Wheel builders, in bicycle shops and at home, true a wheel by tightening its spokes. They need to know how tight each spoke is, because uneven or slack spokes loosen and break. They need a hand-held spoke tension meter that works on a built wheel, without removing or damaging the spoke. A builder takes hundreds of readings a day, with oily hands, on wheels whose spokes he may not have chosen. The tool hangs on a 6 mm workshop hook, gets dropped in drawers, and must be correctable as it ages.

The maker is a small precision metalworking shop that assembles by hand. Its budget covers one costly dedicated tool, and it has no laser marking equipment.

| Need | Target or limit |
|---|---|
| Volume | 4,000 a year |
| Factory cost | €25 at most |
| Spokes | round steel, 1.5, 1.6, 1.7, 1.8, 2.0 and 2.16 mm; the user must be able to tell which he has |
| Clear straight length of spoke | 140 mm |
| Working range | 500 to 1,600 N in a 2 mm spoke |
| Resolution over that range, in a built wheel | 10 steps, readable at arm's length |
| Accuracy | ±5% |
| Hand force in normal use | 30 N at most |
| Abuse | a full 200 N grip |
| Correction by the user | at least ±5%, without tools |
| Life | 100,000 readings |
| Packed size | 215 x 165 x 45 mm |
| Mass | 250 g at most |

# The design

**What the spoke asks for**

1. **Bend the spoke and measure how far it gives.** Plucking it and measuring the pitch needs no contact force, but the pitch depends on free length, and crossed spokes touch. I press a post against the spoke midway between two fixed posts. A tight spoke gives less.

2. **A span of 100 mm.** Sideways stiffness from tension is 4T/L: 40 N/mm at 1,000 N. The wire's own bending adds at least 48EI/L³ = 7.5 N/mm for a 2 mm spoke. At 60 mm these become 67 and 35 N/mm, so the wire's stiffness would hide more of the tension. At 130 mm, posts with 14 mm flanges need 144 mm of the 140 available.

3. **About 75 N of side force.** At 1.3 mm deflection, tension takes 4 x 1,000 x 1.3 / 100 = 52 N. Bending takes 10 N if the wire turns freely at the posts and 39 N if it is held there. The total is 62 to 91 N. I size the posts for 100 N.

**Turning a millimetre into a reading**

4. **A long lever, not a dial indicator.** The useful deflection range is only about 1 mm. An indicator would resolve it better, but a bought precision movement would take too much of €25 and dislikes being dropped. A one-piece lever carries the moving post 9.6 mm from its pivot and a pointer at 160 mm: 16.7 to 1. The post cannot come closer than 8.8 mm without touching the pivot's 10 mm flange.

5. **65 divisions of half a degree**, about 1.4 mm apart at the ticks. Bending a spoke in a built wheel also tightens it, so two thirds of a degree would give an estimated 8 steps; half a degree gives 8 x 0.667 / 0.5 = 10.7. Filling the box with a longer arm instead gives only about 9, with more mass and sway, and more spring force would overstress the coil. Every tenth tick has a figure 3.5 mm high, or 20 minutes of arc at 600 mm, as users would otherwise have to count ticks. The 32.5° swing moves the post 5.3 mm and opens a 2.7 mm gap, which passes the 2.16 mm spoke.

6. **The spring closes the tool and the hand opens it.** The hand then plays no part in the reading. The grip acts 75 mm from the pivot, so full torque of 0.97 N m needs 13 N.

**A spring that stays nearly constant**

7. **A torsion coil around the pivot**, of 2 mm wire, 15 mm mean diameter and 6.3 turns. Its rate is 8.8 N mm per degree. Wound 78° at rest, it gives 0.69 N m there and 0.97 N m fully squeezed. Inside the coil that is 1,380 MPa, or 1,490 with the correction screw fully out, against my limit of 1,600. Half the active turns would double the rate; for the same mid-scale torque the stress reaches 1,580 MPa before any correction. Twice the turns would add 14.6 mm and make the tool 53 mm thick.

8. **A finger screw under one spring leg.** Seven turns of M4 move the leg 4.9 mm at a 32 mm arm, or 8.7°. That changes torque by 8% at full squeeze and 11% at rest. The leg lies in a vee in the screw's head and clicks in at each half turn, which holds the setting. Wound out further, the screw would leave its thread, and the loaded leg could throw it and snap at the fingers. A nut locked on its end therefore meets the stud after the seven turns.

**Keeping the lever square**

9. **A 22 mm bronze bush.** The spoke sits 10.5 mm in front of the lever's mid-plane, so 100 N tips it with 1.05 N m. With 0.07 mm of play, a bearing only as long as the 3 mm plate would let the pointer end sway 3.7 mm. The bush reduces that to 0.5 mm. The pointer parts have 1.2 mm of clearance each way.

10. **A flanged hollow shaft.** An M3 screw passes through it and clamps it to the body. The space between its flange and the cap washer is 0.3 mm longer than the bush, so tightening cannot pinch the lever. The 2.5 mm nut lies below the spoke, which rests on 3 mm post flanges.

11. **The pointer's steel spacer is also the stop.** It runs in the arc slot and meets both ends. A 200 N grip makes 15 N m, or 94 N at the stop. None of it goes through the spoke.

**Plates, grips and spoke gauge**

12. **3 mm 6061-T6 plates.** The two contain about 50 cm³: 135 g in aluminium, 390 g in steel. Steel 1 mm thick would save the mass but leave an M2.5 grip screw about two threads.

13. **One grip shape, used twice.** The grip is where the one costly tool goes. Each groove bears on its plate's edge, so the screw only retains it.

14. **A loose disc with six slots** identifies the spoke. Each slot has its size engraved beside it, as plain ones could be told only by their order. A table, not included in this design, then converts the reading for that diameter. It must be measured on all six sizes before release.

**Making 4,000 a year**

- Body and lever: laser cut, with fitting holes made in a jig, then anodised. A blanking die would be a second costly tool. The body's ticks and figures are engraved after anodising, so they show bright without laser marking.
- Posts and studs: turned in 304 stainless, ductile enough for their tails to be spun over. Stud tails are knurled and pressed in so they cannot turn.
- Shaft and calibration screw: turned in 42CrMo4 and nickel plated. Bush: turned in phosphor bronze.
- Spacer and pivot nut: 303 stainless, turned from round and hexagon bar.
- Spring: wound from hard spring wire. It also needs stress relief and presetting, which the shop must arrange.
- Grips: moulded ABS, with one slide for the groove.
- Pointer and disc: laser-cut aluminium; the disc's slots are finished by milling and its figures engraved. The clear PET washer is cut on a steel-rule die.
- Bought: M3 pivot and pointer screws, M2.5 grip screws, thin M4 stop nut, cap washer and plain washer.

**Assembly**

1. Rivet the fixed posts into the body. Press in the adjuster stud, aimed by a pin through its thread, and spin it over.
2. Turn the calibration screw in until its head meets the stud. Run the stop nut onto its end with threadlocker, 9.9 mm off the stud by a slotted gauge, so that none reaches the stud's thread. Press in the shaft.
3. Fit the moving post, spacer, spring stud and bush to the lever.
4. Grease the shaft and slide on the lever, then the slack spring and cap washer. Fit the pivot screw and nut with threadlocker, to 1 N m.
5. Fit the pointer screw with its plain washer, then the clear washer and the pointer with threadlocker; set zero.
6. Fit the grips. Once the stop nut's threadlocker has set, wind the calibration screw out hard against it by hand as a trial, then turn it back seven turns. Wind the spring legs onto their seats and calibrate on a spoke of known tension.
7. Pack with the disc.

**Check against the brief**

The model that follows has none of the needle bearings, roller and buffer that I call for under "What I accept", and all three hold up its release.

| Target | Verdict |
|---|---|
| €25, 4,000 a year | Not costed, nor assembly timed; both must be worked out. Flat plates, a shared grip, stock screws and no dial indicator serve it |
| Six spoke sizes | To be tested: one marked slot each, 0.03 mm over size |
| 140 mm clear length | Met: base 120.5 mm wide |
| 500 to 1,600 N | To be tested |
| 10 steps | To be tested: an estimated 10.7 in a built wheel |
| ±5% accuracy | Missed in ordinary use; to be tested on a gentle release. Steps average over 11% of the tension, so users must read to half a division |
| 30 N hand force | Met: 13 N, or about 16 N with friction and full correction |
| 200 N grip | 94 N at the stop by calculation; to be tested |
| ±5% correction | Not shown: 8% each way at full squeeze, more elsewhere, but factory calibration uses some first. Springs that spread by over 3% need sorting or a longer screw |
| 100,000 readings | To be tested |
| Packed size | Met: 194 x 146 x 39 mm |
| 250 g | Met: 217 g |
| 6 mm hook | Met: 9 mm hole |
| Spoke undamaged | Not shown: its bending stress at the posts must be worked out for every size, slack and tight |
| Oily hands, drops | To be tested: grip when oiled, zero after drops |

**What I accept**

- The 10.7 steps rest on an estimate, so the steps must be counted in a built wheel, and the ticks tried at arm's length.
- Friction takes an estimated 8% of the spring force at the pivot and 6% at the posts. After an overshoot, a 1,000 N spoke may read over four divisions low. Users must release gently. Needle bearings on a hardened shaft must go inside the bush, which still carries the coil, and a roller must replace the plain moving post; the friction left has to be measured, and their cost set against the €25.
- Letting go from full squeeze with no spoke fitted slams the spacer into the slot's end. I estimate 700 N, close to what the aluminium edge can bear. This stays open: the slot's zero end needs a buffer, which isn't in the model yet.

design.py (build123d, millimetres) builds the pieces and their assembly, and ends with product, the parts list, where each made piece names the folder of its shop programs. Its other words: bodies: what moves as one, the first standing still; joins: how the copies of a body hold; joints: a tree, each at 0 in the pose drawn; holds_by: the pair that keeps a setting, or hand, or load; stops: copies that meet at the end of a range; springs: their two ends; order: each copy with the way it comes from, and how far; show: about six seconds of the product at work; stands: false if it is held, hung or bolted down; beside: lies by the product; bends: pressed aside as the other moves; yearly: how many are made in a year; spec: the ratings, loads, sizes and flows of such a product.

FILE: design.py
"""Spoke tension meter: a sprung lever bends a spoke between three posts, and its tip reads the deflection."""
from math import asin, cos, degrees, radians, sin, sqrt

from build123d import *


def polar(r, angle, about=(0, 0)):
    return about[0] + r * cos(radians(angle)), about[1] + r * sin(radians(angle))


# Places on the plates are seen from the front and measured from the pivot, with the lever at rest.
PLATE_T = 3
PLATE_GAP = 2
PIVOT_Z = 18
EDGE = 0.3  # chamfer on turned pieces

# Scale and arc slot
ARC_R, ARC_W = 160, 8
ZERO, DIVISION, DIVISIONS = 108, 0.5, 65
SWING = DIVISIONS * DIVISION
TICK_W, TICK_DEPTH, TICK_R, TICK_L, TICK_LONG = 0.6, 0.25, 165.5, 3.5, 5  # vee cuts through the anodising
TICKS = [(ZERO - n * DIVISION, TICK_L if n % 5 else TICK_LONG) for n in range(DIVISIONS + 1)]

# Engraved figures, 3.5 high, of equal straight strokes: seven of them make an 8
FIGURE_STROKE, FIGURE_LINE, FIGURE_PITCH, FIGURE_R = 2, 0.5, 3.1, 173.2
STROKES = [(0, 2, 0), (0, 0, 0), (0, -2, 0), (-1, 1, 90), (1, 1, 90), (-1, -1, 90), (1, -1, 90)]  # across, up, turn
FIGURES = ["023456", "46", "01245", "01246", "1346", "01236", "012356", "046", "0123456"]  # the strokes of 0 to 8

# Body plate: corners are (place, radius)
BASE_LEFT, BASE_RIGHT, NECK_LEFT, NECK_RIGHT, HEAD_R = -70, 50.5, -18, 11.5, 176
BODY_CORNERS = [
    (polar(HEAD_R, 123.4), 16), ((NECK_LEFT, 128.5), 20), ((NECK_LEFT, 28), 20), ((BASE_LEFT, 2), 10),
    ((BASE_LEFT, -PIVOT_Z), 10), ((BASE_RIGHT, -PIVOT_Z), 10),
    ((BASE_RIGHT, 15), 15), ((NECK_RIGHT, 30.5), 15), ((NECK_RIGHT, 126.5), 15), (polar(HEAD_R, 63.2), 15)]
HANG_D, HANG_Y = 9, 140
WINDOW_R, WINDOW_W, WINDOW_ARC = 9.5, 9, 60  # the moving post's slot

# Lever
POINTER_AT = polar(ARC_R, ZERO)
TIP_R, TIP_OUTER, TIP_INNER = 7.5, 57, 66  # the tip, and the headings of the two edges that meet it
OUTER_END, INNER_END = polar(TIP_R, TIP_OUTER + 90, POINTER_AT), polar(TIP_R, TIP_INNER - 90, POINTER_AT)
HUB_R = 11
LEVER_CORNERS = [
    (polar(-70.5, TIP_OUTER, OUTER_END), 20), ((-42.5, 16), 3),
    ((-7.5, 14), 3), ((-16, -7), 5), ((HUB_R, -14), HUB_R), ((HUB_R, 18), 10),
    ((-22.5, 37.5), 20), (polar(-51.5, TIP_INNER, INNER_END), 20)]

# Posts
SPAN, MID_SPAN, POST_Y = 100, -8.5, -8.5
FIXED_AT = [(MID_SPAN + side * SPAN / 2, POST_Y) for side in (-1, 1)]
FIXED_D, POST_H = 7.2, 9
FLANGE_D, FLANGE_CHAMFER, FLANGE_H = 14, 1.5, 3
MOVING_D, MOVING_AT = 7.6, polar(9.6, 203)  # fully squeezed, the posts open to 2.7
MOVING_H = POST_H + PLATE_T + PLATE_GAP
TAIL_HOLE, TAIL_D, RIVET_D, RIVET_H = 4, 3.95, 6, 0.8  # riveted tails

# Pivot: a long bush, riveted in the lever, takes the spoke's tipping moment and carries the coil. It runs greased on a hollow shaft.
NUT_AF, NUT_THREAD, NUT_PITCH = 8, 3, 0.5
NUT_H = 2.5  # below the spoke
SCREW_HOLE, PAN_HEAD = 3.2, (5.6, 2.4, 1.3)  # ISO 7045 M3: across, high, edge radius
SPIGOT_HOLE, SPIGOT_L, PRESS = 5, 2.7, 0.03  # shaft and pointer spacer are pressed in, and end inside their plates
SHAFT_FLANGE_D, SHAFT_L = 10, 23.5
JOURNAL_HOLE, JOURNAL_D = 6, 5.92  # room for the nickel, and for the bore to close at the bush's riveted tail
END_PLAY = 0.15  # at each end of the bush
BUSH_HOLE, BUSH_HEAD_D, BUSH_HEAD_H, ARBOR_D = 8, 9.5, 0.6, 12
SHAFT_FLANGE_T = PLATE_GAP - BUSH_HEAD_H - END_PLAY
ARBOR_L = SHAFT_L - PLATE_GAP - PLATE_T - END_PLAY
CAP_D, CAP_T, PIVOT_SCREW_L = 16, 1, 30  # a wide washer keeps bush and coil on

# Studs: a knurled tail is pressed in, so that it cannot turn, and spun over into and above a countersink
STUD_HEAD_D = 5
STUD_HEAD_H, STUD_TAIL_D = 0.5, TAIL_HOLE + PRESS
STUD_D, GROOVE_D, GROOVE_W = 8, 6, 2.15
STUD_R, STUD_ANGLE = 37.5, 129.3
ADJUSTER_R, ADJUSTER_ANGLE = 38, 19.5
STUD_AT, ADJUSTER_AT = polar(STUD_R, STUD_ANGLE), polar(ADJUSTER_R, ADJUSTER_ANGLE)

# Torsion spring: 0.69 N m at rest, 0.97 N m and 1380 MPa fully squeezed. At mid-scale it gives 87 N at the post, 75 N after friction.
WIRE_D, LEG_L, FIXED_LEG = 2, 45.5, 52  # the legs bow a few degrees under load and are drawn straight
COIL_R, COIL_PITCH, WHOLE_TURNS, PRELOAD = 7.5, 2.3, 6, 78
LEVER_LEG = STUD_ANGLE - degrees(asin((COIL_R + (WIRE_D + GROOVE_D) / 2) / STUD_R))
COIL_ANGLE = 360 * WHOLE_TURNS + 180 + FIXED_LEG - LEVER_LEG
COIL_L = COIL_PITCH * COIL_ANGLE / 360
GROOVE_Z = 2.5  # the lever's leg, behind the lever
STUD_L = GROOVE_Z + 3
CROSS_Z = PLATE_GAP + PLATE_T + GROOVE_Z + COIL_L  # the fixed leg, behind the body
ADJUSTER_L = CROSS_Z + 4.5  # it ends short of the pivot screw's head

# Calibration screw: the fixed leg clicks into the vee of its head at each half turn, and keeps it there
CAL_THREAD, CAL_PITCH, CAL_L, CAL_RELIEF_D, CAL_RELIEF_W = 4, 0.7, 21, 3, 1.5
CAL_POINT, CAL_TURNS = 0.5, 7  # so many turns out raise the torque by a tenth
STOP_NUT_AF, STOP_NUT_H = 7, 2.2  # locked on the screw's end, it meets the stud after those turns
STOP_AT = -(STUD_D / 2 + CAL_TURNS * CAL_PITCH)
KNOB_D, KNOB_H = 9, 4
VEE_DEPTH = 1.5  # 90 degrees
CAL_OUT = ADJUSTER_R * sin(radians(FIXED_LEG - ADJUSTER_ANGLE)) - COIL_R - WIRE_D / sqrt(2) - (KNOB_H - VEE_DEPTH)

# Pointer: screwed down on a steel spacer that is pressed into the lever. The clear washer lies loose on the spacer's nose.
POINTER_R, POINTER_TIP, POINTER_CORNER, POINTER_THREAD = 7.2, 0.2, 1, 3
POINTER_T, POINTER_SCREW_L = 4, 14
WASHER_D, WASHER_T = 7, 0.5  # ISO 7089 M3
CLEAR_D = 12
CLEAR_T, CLEAR_HOLE = 0.8, 5.2
SPACER_D, SPACER_FLANGE_D, NOSE_D, NOSE_L = 6.5, 11, 5, 0.9
SPACER_PLAY = 1.2  # washer and flange stay clear of the body when a spoke tips the lever
SPACER_L, SPACER_FLANGE_T = PLATE_GAP + PLATE_T + SPACER_PLAY, PLATE_GAP - SPACER_PLAY
ARC_INSET = degrees((ARC_W - SPACER_D) / 2 / ARC_R)  # the slot's ends stop the spacer at the first and last tick

# Grips, measured from their screw, x toward the hand
GRIP_BACK, GRIP_FACE, GRIP_FLAT, GRIP_HORN, GRIP_TIP_R = -3, 8, 8, (21.5, 45), 2.4
GRIP_EDGE_R, DRAFT = 0.3, 1
GRIP_T, GRIP_GROOVE = 10.5, 3.3
SEAT_X, SEAT_L, SEAT_R = 5, 36, 2  # the plate's tab that the groove's floor bears on
GROOVE_HALF = [(SEAT_X, 14), (8.5, 29.5), (GRIP_BACK - 1, 31)]  # the floor follows the grip's face
GROOVE_OUTLINE = GROOVE_HALF + [(x, -y) for x, y in reversed(GROOVE_HALF)]
GRIP_THREAD, GRIP_HOLE, GRIP_SCREW_L = 2.5, 2.9, 10
WAFER_HEAD = (5, 0.8, 0.3)  # flat underneath, so that it does not wedge the cheek
CROSS_L, CROSS_W, CROSS_DEPTH, CROSS_ANGLE = 2.8, 0.6, 1.4, 55  # recess in the screw heads
BODY_GRIP, LEVER_GRIP = ((9, 77.5), 0), ((-62.5, 51), 209)

# Gauge disc: slots for standard round spokes
DISC_D, DISC_HOLE, DISC_AT, DISC_TURN = 39, 10, (52, 78.3), -3
DISC_T, DISC_DEPTH = 1.5, -12
SPOKES, GAUGE_PLAY, GAUGE_DEPTH = (1.6, 1.7, 1.8, 2.0, 2.16, 1.5), 0.03, 4.2
GAUGE_SLOTS = [(n * 360 / len(SPOKES), d + GAUGE_PLAY) for n, d in enumerate(SPOKES)]
GAUGE_FIGURE_R = 11.5

UP, DOWN = (Align.CENTER, Align.CENTER, Align.MIN), (Align.CENTER, Align.CENTER, Align.MAX)


def round_corners(sketch, corners):
    for place, radius in corners:
        fillet(sketch.vertices().sort_by_distance(place)[0], radius)


def add_grip_seat(sketch, place, angle):
    with Locations(Location(place, angle - 90)):
        Trapezoid(SEAT_L, SEAT_X, 45, align=(Align.CENTER, Align.MIN))
    fillet([v for v in sketch.vertices() if v.distance_to(place) < SEAT_L / 2], SEAT_R)


def add_holes(*holes):
    for place, d in holes:
        with Locations(place):
            Hole(d / 2)


def add_tail(riveted, d=TAIL_D, head_d=RIVET_D, head_h=RIVET_H, bore=0):
    """A tail below z = 0: straight as turned, or with the same metal spun down to a head."""
    proud = head_h * (head_d ** 2 - bore ** 2) / (d ** 2 - bore ** 2)
    Cylinder(d / 2, PLATE_T + (0 if riveted else proud), align=DOWN)
    if riveted:
        with Locations((0, 0, -PLATE_T)):
            Cylinder(head_d / 2, head_h, align=DOWN)


def add_stud_tail(riveted):
    """A stud's knurled tail above z = 0: straight as turned, or with the same metal spun into the countersink and a head."""
    depth, spread = (STUD_HEAD_D - STUD_TAIL_D) / 2, STUD_HEAD_D / STUD_TAIL_D
    proud = depth * ((spread ** 2 + spread + 1) / 3 - 1) + STUD_HEAD_H * spread ** 2
    Cylinder(STUD_TAIL_D / 2, PLATE_T + (0 if riveted else proud), align=UP)
    if riveted:
        with Locations((0, 0, PLATE_T)):
            Cone(STUD_TAIL_D / 2, STUD_HEAD_D / 2, depth, align=DOWN)
            Cylinder(STUD_HEAD_D / 2, STUD_HEAD_H, align=UP)


def add_stud_hole(place):
    with Locations((*place, PLATE_T)):
        CounterSinkHole(TAIL_HOLE / 2, STUD_HEAD_D / 2, counter_sink_angle=90)


def add_figures(number, r, angle):
    """Figures with their heads outward, the middle of the number at r."""
    middle = Location(polar(r, angle), angle - 90)
    digits, step = number.replace(".", ""), (FIGURE_STROKE - FIGURE_LINE) / 2
    first = (1 - len(digits)) / 2 * FIGURE_PITCH
    for n, digit in enumerate(digits):
        for stroke in FIGURES[int(digit)]:
            x, y, turn = STROKES[int(stroke)]
            with Locations(middle * Pos(first + n * FIGURE_PITCH + x * step, y * step)):
                Rectangle(FIGURE_STROKE, FIGURE_LINE, rotation=turn)
    if "." in number:  # always after the first figure
        with Locations(middle * Pos(first + FIGURE_PITCH / 2, -2 * step)):
            Rectangle(FIGURE_LINE, FIGURE_LINE)


def add_cross_recess(top):
    for wing in (Plane.XZ, Plane.YZ):
        with BuildSketch(wing) as recess:
            with Locations((0, top)):
                Trapezoid(CROSS_L, CROSS_DEPTH, CROSS_ANGLE, rotation=180, align=(Align.CENTER, Align.MIN))
        extrude(recess.sketch, CROSS_W / 2, both=True, mode=Mode.SUBTRACT)


def end_rim(part, end):
    return part.faces().sort_by(Axis.Z)[end].outer_wire().edges()


def make_body_plate():
    with BuildPart() as body:
        with BuildSketch() as outline:
            with BuildLine():
                sides = Polyline([place for place, _ in BODY_CORNERS])
                ThreePointArc(sides @ 1, (0, HEAD_R), sides @ 0)
            make_face()
            round_corners(outline, BODY_CORNERS)
            add_grip_seat(outline, *BODY_GRIP)
            SlotArc(CenterArc((0, 0), ARC_R, ZERO - SWING + ARC_INSET, SWING - 2 * ARC_INSET), ARC_W, mode=Mode.SUBTRACT)
            SlotArc(CenterArc((0, 0), WINDOW_R, 180 - WINDOW_ARC / 2, WINDOW_ARC), WINDOW_W, mode=Mode.SUBTRACT)
        extrude(amount=PLATE_T)
        add_holes(((MID_SPAN, HANG_Y), HANG_D), ((0, 0), SPIGOT_HOLE), (BODY_GRIP[0], GRIP_THREAD),
                  *[(place, TAIL_HOLE) for place in FIXED_AT])
        add_stud_hole(ADJUSTER_AT)
        with BuildSketch(Plane.XY.offset(PLATE_T)):
            for angle, length in TICKS:
                with Locations(polar(TICK_R + length / 2, angle)):
                    SlotOverall(length, TICK_W, rotation=angle)
        extrude(amount=-TICK_DEPTH, taper=45, mode=Mode.SUBTRACT)
        with BuildSketch(Plane.XY.offset(PLATE_T)):
            for n in range(0, DIVISIONS + 1, 10):
                add_figures(str(n), FIGURE_R, ZERO - n * DIVISION)
        extrude(amount=-TICK_DEPTH, mode=Mode.SUBTRACT)
    return body.part


def make_lever():
    with BuildPart() as lever:
        with BuildSketch() as outline:
            with BuildLine():
                sides = Polyline(OUTER_END, *[place for place, _ in LEVER_CORNERS], INNER_END)
                ThreePointArc(sides @ 1, polar(TIP_R, TIP_INNER, POINTER_AT), sides @ 0)
            make_face()
            round_corners(outline, LEVER_CORNERS)
            add_grip_seat(outline, *LEVER_GRIP)
        extrude(amount=PLATE_T)
        add_holes(((0, 0), BUSH_HOLE), (MOVING_AT, TAIL_HOLE), (POINTER_AT, SPIGOT_HOLE), (LEVER_GRIP[0], GRIP_THREAD))
        add_stud_hole(STUD_AT)
    return lever.part


def make_fixed_post(riveted=True):
    with BuildPart() as post:
        Cylinder(FLANGE_D / 2, FLANGE_H, align=UP)
        chamfer(end_rim(post, -1), FLANGE_CHAMFER)
        Cylinder(FIXED_D / 2, POST_H, align=UP)
        chamfer(end_rim(post, -1), EDGE)
        add_tail(riveted)
    return post.part


def make_moving_post(riveted=True):
    with BuildPart() as post:
        Cylinder(MOVING_D / 2, MOVING_H, align=UP)
        chamfer(end_rim(post, -1), EDGE)
        add_tail(riveted)
    return post.part


def make_spring_stud(riveted=True):
    with BuildPart() as stud:
        Cylinder(STUD_D / 2, STUD_L, align=DOWN)
        with BuildSketch(Plane.XY.offset(-GROOVE_Z)):
            Circle(STUD_D)
            Circle(GROOVE_D / 2, mode=Mode.SUBTRACT)
        extrude(amount=GROOVE_W / 2, both=True, mode=Mode.SUBTRACT)
        chamfer(end_rim(stud, 0), EDGE)
        add_stud_tail(riveted)
    return stud.part


def make_adjuster_stud(riveted=True):
    with BuildPart() as stud:
        Cylinder(STUD_D / 2, ADJUSTER_L, align=DOWN)
        chamfer(end_rim(stud, 0), EDGE)
        add_stud_tail(riveted)
        with Locations(Plane.YZ * Pos(0, -CROSS_Z)):
            Hole(CAL_THREAD / 2)
    return stud.part


def make_pivot_shaft():
    """z = 0 is the face of the flange that the pivot screw draws against the back of the body."""
    with BuildPart() as shaft:
        Cylinder((SPIGOT_HOLE + PRESS) / 2, SPIGOT_L, align=UP)
        Cylinder(SHAFT_FLANGE_D / 2, SHAFT_FLANGE_T, align=DOWN)
        Cylinder(JOURNAL_D / 2, SHAFT_L, align=DOWN)
        chamfer(end_rim(shaft, 0) + end_rim(shaft, -1), EDGE)
        Hole(SCREW_HOLE / 2)
    return shaft.part


def make_pivot_bush(riveted=True):
    """z = 0 is the shoulder on the back of the lever."""
    with BuildPart() as bush:
        Cylinder(ARBOR_D / 2, ARBOR_L, align=UP)
        chamfer(end_rim(bush, -1), EDGE)
        add_tail(riveted, BUSH_HOLE + PRESS, BUSH_HEAD_D, BUSH_HEAD_H, JOURNAL_HOLE)
        Hole(JOURNAL_HOLE / 2)
        if riveted:  # the riveting mandrel supports the bore and bevels its mouth
            chamfer(bush.faces().sort_by(Axis.Z)[0].inner_wires()[0].edges(), EDGE)
    return bush.part


def make_nut(af, d, height):
    with BuildPart() as nut:
        with BuildSketch():
            RegularPolygon(af / 2, 6, major_radius=False)
        extrude(amount=height)
        with Locations((0, 0, height)):
            CounterSinkHole(d / 2, d / 2 + EDGE / 2, counter_sink_angle=90)
    return nut.part


def make_pivot_nut():
    return make_nut(NUT_AF, NUT_THREAD, NUT_H)


def make_spring():
    """Left-hand coil: the fixed leg lies along +y at z = 0, the lever's leg COIL_L above it."""
    with BuildPart() as spring:
        with BuildLine() as coil:
            for z in (n * COIL_PITCH for n in range(WHOLE_TURNS + 1)):
                Helix(COIL_PITCH, min(COIL_PITCH, COIL_L - z), COIL_R, center=(0, 0, z), lefthand=True)
        with BuildSketch(Plane.XZ):
            with Locations((COIL_R, 0)):
                Circle(WIRE_D / 2)
        sweep(path=coil.line, is_frenet=True)
        for end in spring.faces().filter_by(GeomType.PLANE):
            extrude(end, amount=LEG_L)
    return spring.part


def make_calibration_screw():
    with BuildPart() as screw:
        Cylinder(KNOB_D / 2, KNOB_H, align=UP)  # knurled
        Cylinder(CAL_RELIEF_D / 2, CAL_RELIEF_W, align=DOWN)
        with Locations((0, 0, -CAL_RELIEF_W)):
            Cylinder(CAL_THREAD / 2, CAL_L - CAL_RELIEF_W, align=DOWN)
        chamfer(end_rim(screw, 0), CAL_POINT)
        chamfer(end_rim(screw, -1), EDGE)
        with BuildSketch(Plane.XZ):
            with Locations((0, KNOB_H)):
                RegularPolygon(VEE_DEPTH, 4)
        extrude(amount=KNOB_D, both=True, mode=Mode.SUBTRACT)
    return screw.part


def make_pointer():
    with BuildPart() as pointer:
        with BuildSketch() as triangle:
            RegularPolygon(POINTER_R, 3)
            fillet(triangle.vertices().group_by(Axis.X)[0], POINTER_CORNER)
            fillet(triangle.vertices().sort_by(Axis.X)[-1], POINTER_TIP)
        extrude(amount=POINTER_T)
        with Locations((0, 0, POINTER_T)):
            CounterSinkHole(POINTER_THREAD / 2, POINTER_THREAD / 2 + EDGE, counter_sink_angle=90)
    return pointer.part


def make_washer(d, bore, thickness):
    with BuildPart() as washer:
        Cylinder(d / 2, thickness, align=UP)
        Hole(bore / 2)
    return washer.part


def make_pointer_washer():
    return make_washer(CLEAR_D, CLEAR_HOLE, CLEAR_T)


def make_pointer_spacer():
    with BuildPart() as spacer:
        Cylinder((SPIGOT_HOLE + PRESS) / 2, SPIGOT_L, align=DOWN)
        chamfer(end_rim(spacer, 0), EDGE)
        Cylinder(SPACER_FLANGE_D / 2, SPACER_FLANGE_T, align=UP)
        Cylinder(SPACER_D / 2, SPACER_L, align=UP)
        Cylinder(NOSE_D / 2, SPACER_L + NOSE_L, align=UP)
        Hole(SCREW_HOLE / 2)
    return spacer.part


def make_grip():
    with BuildPart() as grip:
        with BuildSketch() as crescent:
            with BuildLine():
                face = Line((GRIP_FACE, -GRIP_FLAT), (GRIP_FACE, GRIP_FLAT))
                upper = TangentArc(face @ 1, GRIP_HORN, tangent=(0, 1))
                lower = TangentArc(face @ 0, (GRIP_HORN[0], -GRIP_HORN[1]), tangent=(0, -1))
                ThreePointArc(upper @ 1, (GRIP_BACK, 0), lower @ 1)
            make_face()
            fillet(crescent.vertices().group_by(Axis.X)[-1], GRIP_TIP_R)
        extrude(amount=GRIP_T / 2, taper=DRAFT)
        fillet(end_rim(grip, -1), GRIP_EDGE_R)
        mirror(about=Plane.XY)
        with BuildSketch():
            Polygon(*GROOVE_OUTLINE, align=None)
        extrude(amount=GRIP_GROOVE / 2, both=True, mode=Mode.SUBTRACT)
        Hole(GRIP_HOLE / 2)
    return grip.part


def make_gauge_disc(allowance=0):
    with BuildPart() as disc:
        with BuildSketch():
            Circle(DISC_D / 2)
            Circle(DISC_HOLE / 2, mode=Mode.SUBTRACT)
            for angle, width in GAUGE_SLOTS:
                with Locations(polar(DISC_D / 2, angle)):
                    SlotOverall(2 * (GAUGE_DEPTH - allowance), width - 2 * allowance, rotation=angle, mode=Mode.SUBTRACT)
        extrude(amount=DISC_T)
        with BuildSketch(Plane.XY.offset(DISC_T)):
            for (angle, _), d in zip(GAUGE_SLOTS, SPOKES):
                add_figures(str(d), GAUGE_FIGURE_R, angle)
        extrude(amount=-TICK_DEPTH, mode=Mode.SUBTRACT)
    return disc.part


def make_screw(d, length, head_d, head_h, head_r):
    """A bought screw with a cross recess; z = 0 is the underside of its head."""
    with BuildPart() as screw:
        Cylinder(head_d / 2, head_h, align=UP)
        fillet(end_rim(screw, -1), head_r)
        Cylinder(d / 2, length, align=DOWN)
        chamfer(end_rim(screw, 0), EDGE)
        add_cross_recess(head_h)
    return screw.part


# Depths behind the front of the body
LEVER_FRONT = PLATE_T + PLATE_GAP
LEVER_BACK = LEVER_FRONT + PLATE_T
CAP_BACK = PLATE_T + SHAFT_L + CAP_T
FIXED_LEG_DEPTH = PLATE_T + CROSS_Z
SPOKE_DEPTH = -FLANGE_H - 1  # a 2 mm spoke lying on the flanges
GRIP_SHIFT = (GRIP_GROOVE - PLATE_T) / 2  # the screw draws one cheek onto the plate
CAL_HEADING = FIXED_LEG + 90
CAL_HOME = -360 * (CAL_OUT - STUD_D / 2) / CAL_PITCH  # turned in until its head meets the stud
FRONT, BACK, OVER = [0, -1, 0], [0, 1, 0], Rot(180, 0, 0)


def point(place, depth):
    return [place[0], depth, PIVOT_Z + place[1]]


def heading(angle, length=1):
    x, z = polar(length, angle)
    return [x, 0, z]

def at(place=(0, 0), turn=0, depth=0):
    """Stands a piece up, its z toward the front."""
    return Pos(*point(place, depth)) * Rot(90, 0, 0) * Rot(0, 0, turn)


if __name__ == "__main__":
    fixed_post, grip, grip_screw = make_fixed_post(), make_grip(), make_screw(GRIP_THREAD, GRIP_SCREW_L, *WAFER_HEAD)
    grips = [at(*BODY_GRIP, depth=PLATE_T / 2 + GRIP_SHIFT), at(*LEVER_GRIP, depth=LEVER_FRONT + PLATE_T / 2 - GRIP_SHIFT) * OVER]
    assembly = Compound(children=[
        at(depth=PLATE_T) * make_body_plate(),  # Body plate-1
        at(depth=LEVER_BACK) * make_lever(),  # Lever-1
        *[at(place) * fixed_post for place in FIXED_AT],  # Fixed post
        at(MOVING_AT, depth=LEVER_FRONT) * make_moving_post(),  # Moving post-1
        at(STUD_AT, depth=LEVER_BACK) * make_spring_stud(),  # Spring stud-1
        at(ADJUSTER_AT, CAL_HEADING, PLATE_T) * make_adjuster_stud(),  # Adjuster stud-1
        at(ADJUSTER_AT, CAL_HEADING, FIXED_LEG_DEPTH) * Pos(CAL_OUT, 0) * Rot(0, 90, 0) * make_calibration_screw(),  # Calibration screw-1
        at(ADJUSTER_AT, CAL_HEADING, FIXED_LEG_DEPTH) * Pos(STOP_AT, 0) * Rot(0, -90, 0) * make_nut(STOP_NUT_AF, CAL_THREAD, STOP_NUT_H),  # Stop nut-1
        at(depth=PLATE_T) * make_pivot_shaft(),  # Pivot shaft-1
        at() * make_pivot_nut(),  # Pivot nut-1
        at(depth=LEVER_BACK) * OVER * make_pivot_bush(),  # Pivot bush-1
        at(depth=CAP_BACK) * make_washer(CAP_D, SCREW_HOLE, CAP_T),  # Cap washer-1
        at(depth=CAP_BACK) * OVER * make_screw(NUT_THREAD, PIVOT_SCREW_L, *PAN_HEAD),  # Pivot screw-1
        at(turn=FIXED_LEG - 90, depth=FIXED_LEG_DEPTH) * make_spring(),  # Spring-1
        at(POINTER_AT, depth=LEVER_FRONT) * make_pointer_spacer(),  # Pointer spacer-1
        at(POINTER_AT, depth=-SPACER_PLAY) * make_pointer_washer(),  # Pointer washer-1
        at(POINTER_AT, ZERO, -SPACER_PLAY - NOSE_L) * make_pointer(),  # Pointer-1
        at(POINTER_AT, depth=LEVER_BACK + WASHER_T) * make_washer(WASHER_D, SCREW_HOLE, WASHER_T),  # Plain washer-1
        at(POINTER_AT, depth=LEVER_BACK + WASHER_T) * OVER * make_screw(POINTER_THREAD, POINTER_SCREW_L, *PAN_HEAD),  # Pointer screw-1
        *[place * grip for place in grips],  # Grip
        *[place * Pos(0, 0, GRIP_T / 2) * Rot(0, 0, 25) * grip_screw for place in grips],  # Grip screw
        at(DISC_AT, DISC_TURN, DISC_DEPTH) * make_gauge_disc(),  # Gauge disc-1
    ])


def made(folder, material, finish, **more):
    return {"folder": folder, "material": material, "finish": finish, **more}

def thread(male, d, pitch, start, end):
    return [{"male": male, "d": d, "pitch": pitch, "from": start, "to": end}]


def put(copies, way, travel=30):
    return {"put": copies, "from": way, "travel": travel}


product = {
    "name": "Spoke tension meter",
    "yearly": 4000,
    "pieces": {
        "Body plate": made("body_plate", "aluminium 6061-T6", "#262626 anodised aluminium"),
        "Lever": made("lever", "aluminium 6061-T6", "#cc2a42 anodised aluminium"),
        "Fixed post": made("fixed_post", "stainless steel 304", "stainless steel", set=True),
        "Moving post": made("moving_post", "stainless steel 304", "stainless steel", set=True),
        "Spring stud": made("spring_stud", "stainless steel 304", "stainless steel", set=True),
        "Adjuster stud": made("adjuster_stud", "stainless steel 304", "stainless steel", set=True,
                              threads=thread(False, CAL_THREAD, CAL_PITCH, [STUD_D / 2, 0, -CROSS_Z], [-STUD_D / 2, 0, -CROSS_Z])),
        "Calibration screw": made("calibration_screw", "alloy steel 42CrMo4", "nickel",
                                  threads=thread(True, CAL_THREAD, CAL_PITCH, [0, 0, -CAL_RELIEF_W], [0, 0, -CAL_L])),
        "Pivot shaft": made("pivot_shaft", "alloy steel 42CrMo4", "nickel"),
        "Pivot bush": made("pivot_bush", "phosphor bronze", "bronze", set=True),
        "Pivot nut": made("pivot_nut", "stainless steel 303", "stainless steel",
                          threads=thread(False, NUT_THREAD, NUT_PITCH, [0, 0, 0], [0, 0, NUT_H])),
        "Spring": made("spring", "spring steel", "blackened steel", flexible=True),  # music wire, stress relieved, preset and oiled
        "Pointer": made("pointer", "aluminium 6061-T6", "aluminium"),
        "Pointer washer": made("pointer_washer", "PET", "clear"),
        "Pointer spacer": made("pointer_spacer", "stainless steel 303", "stainless steel"),
        "Grip": made("grip", "ABS", "black plastic"),
        "Gauge disc": made("gauge_disc", "aluminium 6061-T6", "aluminium"),
        "Stop nut": {"bought": "thin hexagon nut M4", "material": "steel", "finish": "zinc steel", "grams": 0.5,
                     "threads": thread(False, CAL_THREAD, CAL_PITCH, [0, 0, 0], [0, 0, STOP_NUT_H])},
        "Cap washer": {"bought": "repair washer 3.2 x 16 x 1", "material": "steel", "finish": "zinc steel", "grams": 1.5},
        "Pivot screw": {"bought": "ISO7045 M3x30", "finish": "zinc steel"},  # class 8.8, tightened to 1 N m
        "Plain washer": {"bought": "ISO7089 M3"},
        "Pointer screw": {"bought": "ISO7045 M3x14", "finish": "blackened steel"},  # class 8.8, tightened to 1 N m
        "Grip screw": {"bought": "M2.5x10 wafer-head screw with full-length locking patch", "material": "steel", "finish": "zinc steel",
                       "grams": 0.4, "threads": thread(True, GRIP_THREAD, 0.45, [0, 0, 0], [0, 0, -GRIP_SCREW_L])},
    },
    "bodies": {
        "frame": ["Body plate-1"],
        "calibration screw": ["Calibration screw-1", "Stop nut-1"],
        "lever": ["Lever-1", "Pivot bush-1", "Moving post-1", "Spring stud-1", "Pointer spacer-1", "Pointer washer-1", "Pointer-1",
                  "Plain washer-1", "Pointer screw-1", "Grip-2", "Grip screw-2"],
    },
    "joins": [
        ["Fixed post-1", "Body plate-1", "stake"], ["Fixed post-2", "Body plate-1", "stake"], ["Moving post-1", "Lever-1", "stake"],
        ["Adjuster stud-1", "Body plate-1", "stake"], ["Spring stud-1", "Lever-1", "stake"], ["Pivot bush-1", "Lever-1", "stake"],
        ["Adjuster stud-1", "Body plate-1", "press"], ["Spring stud-1", "Lever-1", "press"], ["Pivot bush-1", "Lever-1", "press"],
        ["Pivot shaft-1", "Body plate-1", "press"], ["Pointer spacer-1", "Lever-1", "press"],
        ["Stop nut-1", "Calibration screw-1", "glue"], ["Pivot nut-1", "Pivot screw-1", "glue"], ["Pointer-1", "Pointer screw-1", "glue"],  # threadlocker
    ],
    "joints": [{"name": "squeeze", "type": "hinge", "on": "frame", "moves": "lever", "at": point((0, 0), LEVER_FRONT + PLATE_T / 2),
                "axis": BACK, "range": [0, SWING]},
               # From its head on the stud to its nut on the stud
               {"name": "calibrate", "type": "screw", "on": "frame", "moves": "calibration screw", "at": point(ADJUSTER_AT, FIXED_LEG_DEPTH),
                "axis": heading(CAL_HEADING), "pitch": CAL_PITCH, "range": [CAL_HOME, 360 * CAL_TURNS],
                "holds_by": ["Spring-1", "Calibration screw-1"]}],
    "bends": [["Spring-1", "Calibration screw-1"]],  # the leg rides up the vee's flanks as the knob is turned, and winds the coil
    "stops": [{"joint": "squeeze", "at": end, "between": ["Pointer spacer-1", "Body plate-1"]} for end in (0, SWING)]
             + [{"joint": "calibrate", "at": CAL_HOME, "between": ["Calibration screw-1", "Adjuster stud-1"]},
                {"joint": "calibrate", "at": 360 * CAL_TURNS, "between": ["Stop nut-1", "Adjuster stud-1"]}],
    "springs": [{"copy": "Spring-1",
                 "from": ["frame", point(polar(LEG_L, FIXED_LEG, polar(COIL_R, FIXED_LEG - 90)), FIXED_LEG_DEPTH)],
                 "to": ["lever", point(polar(LEG_L, LEVER_LEG, polar(COIL_R, LEVER_LEG + 90)), LEVER_BACK + GROOVE_Z)]}],
    "order": [
        {"put": ["Body plate-1"]},
        put(["Fixed post-1", "Fixed post-2"], FRONT),
        put(["Adjuster stud-1"], BACK),  # a pin through its thread aims it in the press fixture
        put(["Calibration screw-1"], heading(CAL_HEADING)),
        put(["Stop nut-1"], heading(CAL_HEADING + 180)),
        put(["Pivot shaft-1"], BACK),
        {"group": "lever", "steps": [{"put": ["Lever-1"]}, put(["Moving post-1", "Pointer spacer-1"], FRONT),
                                     put(["Spring stud-1", "Pivot bush-1"], BACK)]},
        put(["@lever"], BACK, 45),
        put(["Spring-1"], BACK),  # it goes on slack, and its legs are wound onto stud and screw once the nut is tight
        put(["Cap washer-1"], BACK),
        put(["Pivot screw-1"], BACK, 35),
        put(["Pivot nut-1"], FRONT),
        put(["Plain washer-1"], BACK),
        put(["Pointer screw-1"], BACK),
        put(["Pointer washer-1"], FRONT),
        put(["Pointer-1"], FRONT),
        put(["Grip-1"], heading(BODY_GRIP[1]), 12),
        put(["Grip screw-1"], FRONT),
        put(["Grip-2"], heading(LEVER_GRIP[1]), 12),
        put(["Grip screw-2"], BACK),
        put(["Gauge disc-1"], FRONT),  # only packed with the meter
    ],
    "show": [{"move": {"squeeze": SWING}, "seconds": 1.5}, {"move": {"squeeze": 37 * DIVISION}, "seconds": 1.2},
             {"move": {"squeeze": 37 * DIVISION}, "seconds": 1}, {"move": {"squeeze": SWING}, "seconds": 0.8},
             {"move": {"squeeze": 0}, "seconds": 1.5}],
    "spec": {
        "size": [None, None, 195], "grams": 217,
        "loads": [{"joint": "squeeze", "newtons": 200},  # a full grip; the spring and the end of the arc slot take it, never the spoke
                  {"on": "Moving post-1", "newtons": 100, "way": [0, 0, 1], "at": point(MOVING_AT, SPOKE_DEPTH)},
                  *[{"on": f"Fixed post-{n}", "newtons": 50, "way": [0, 0, -1], "at": point(place, SPOKE_DEPTH)}
                    for n, place in enumerate(FIXED_AT, 1)]],
    },
    "stands": False,  # held in the hand
    "beside": ["Gauge disc-1"],
}
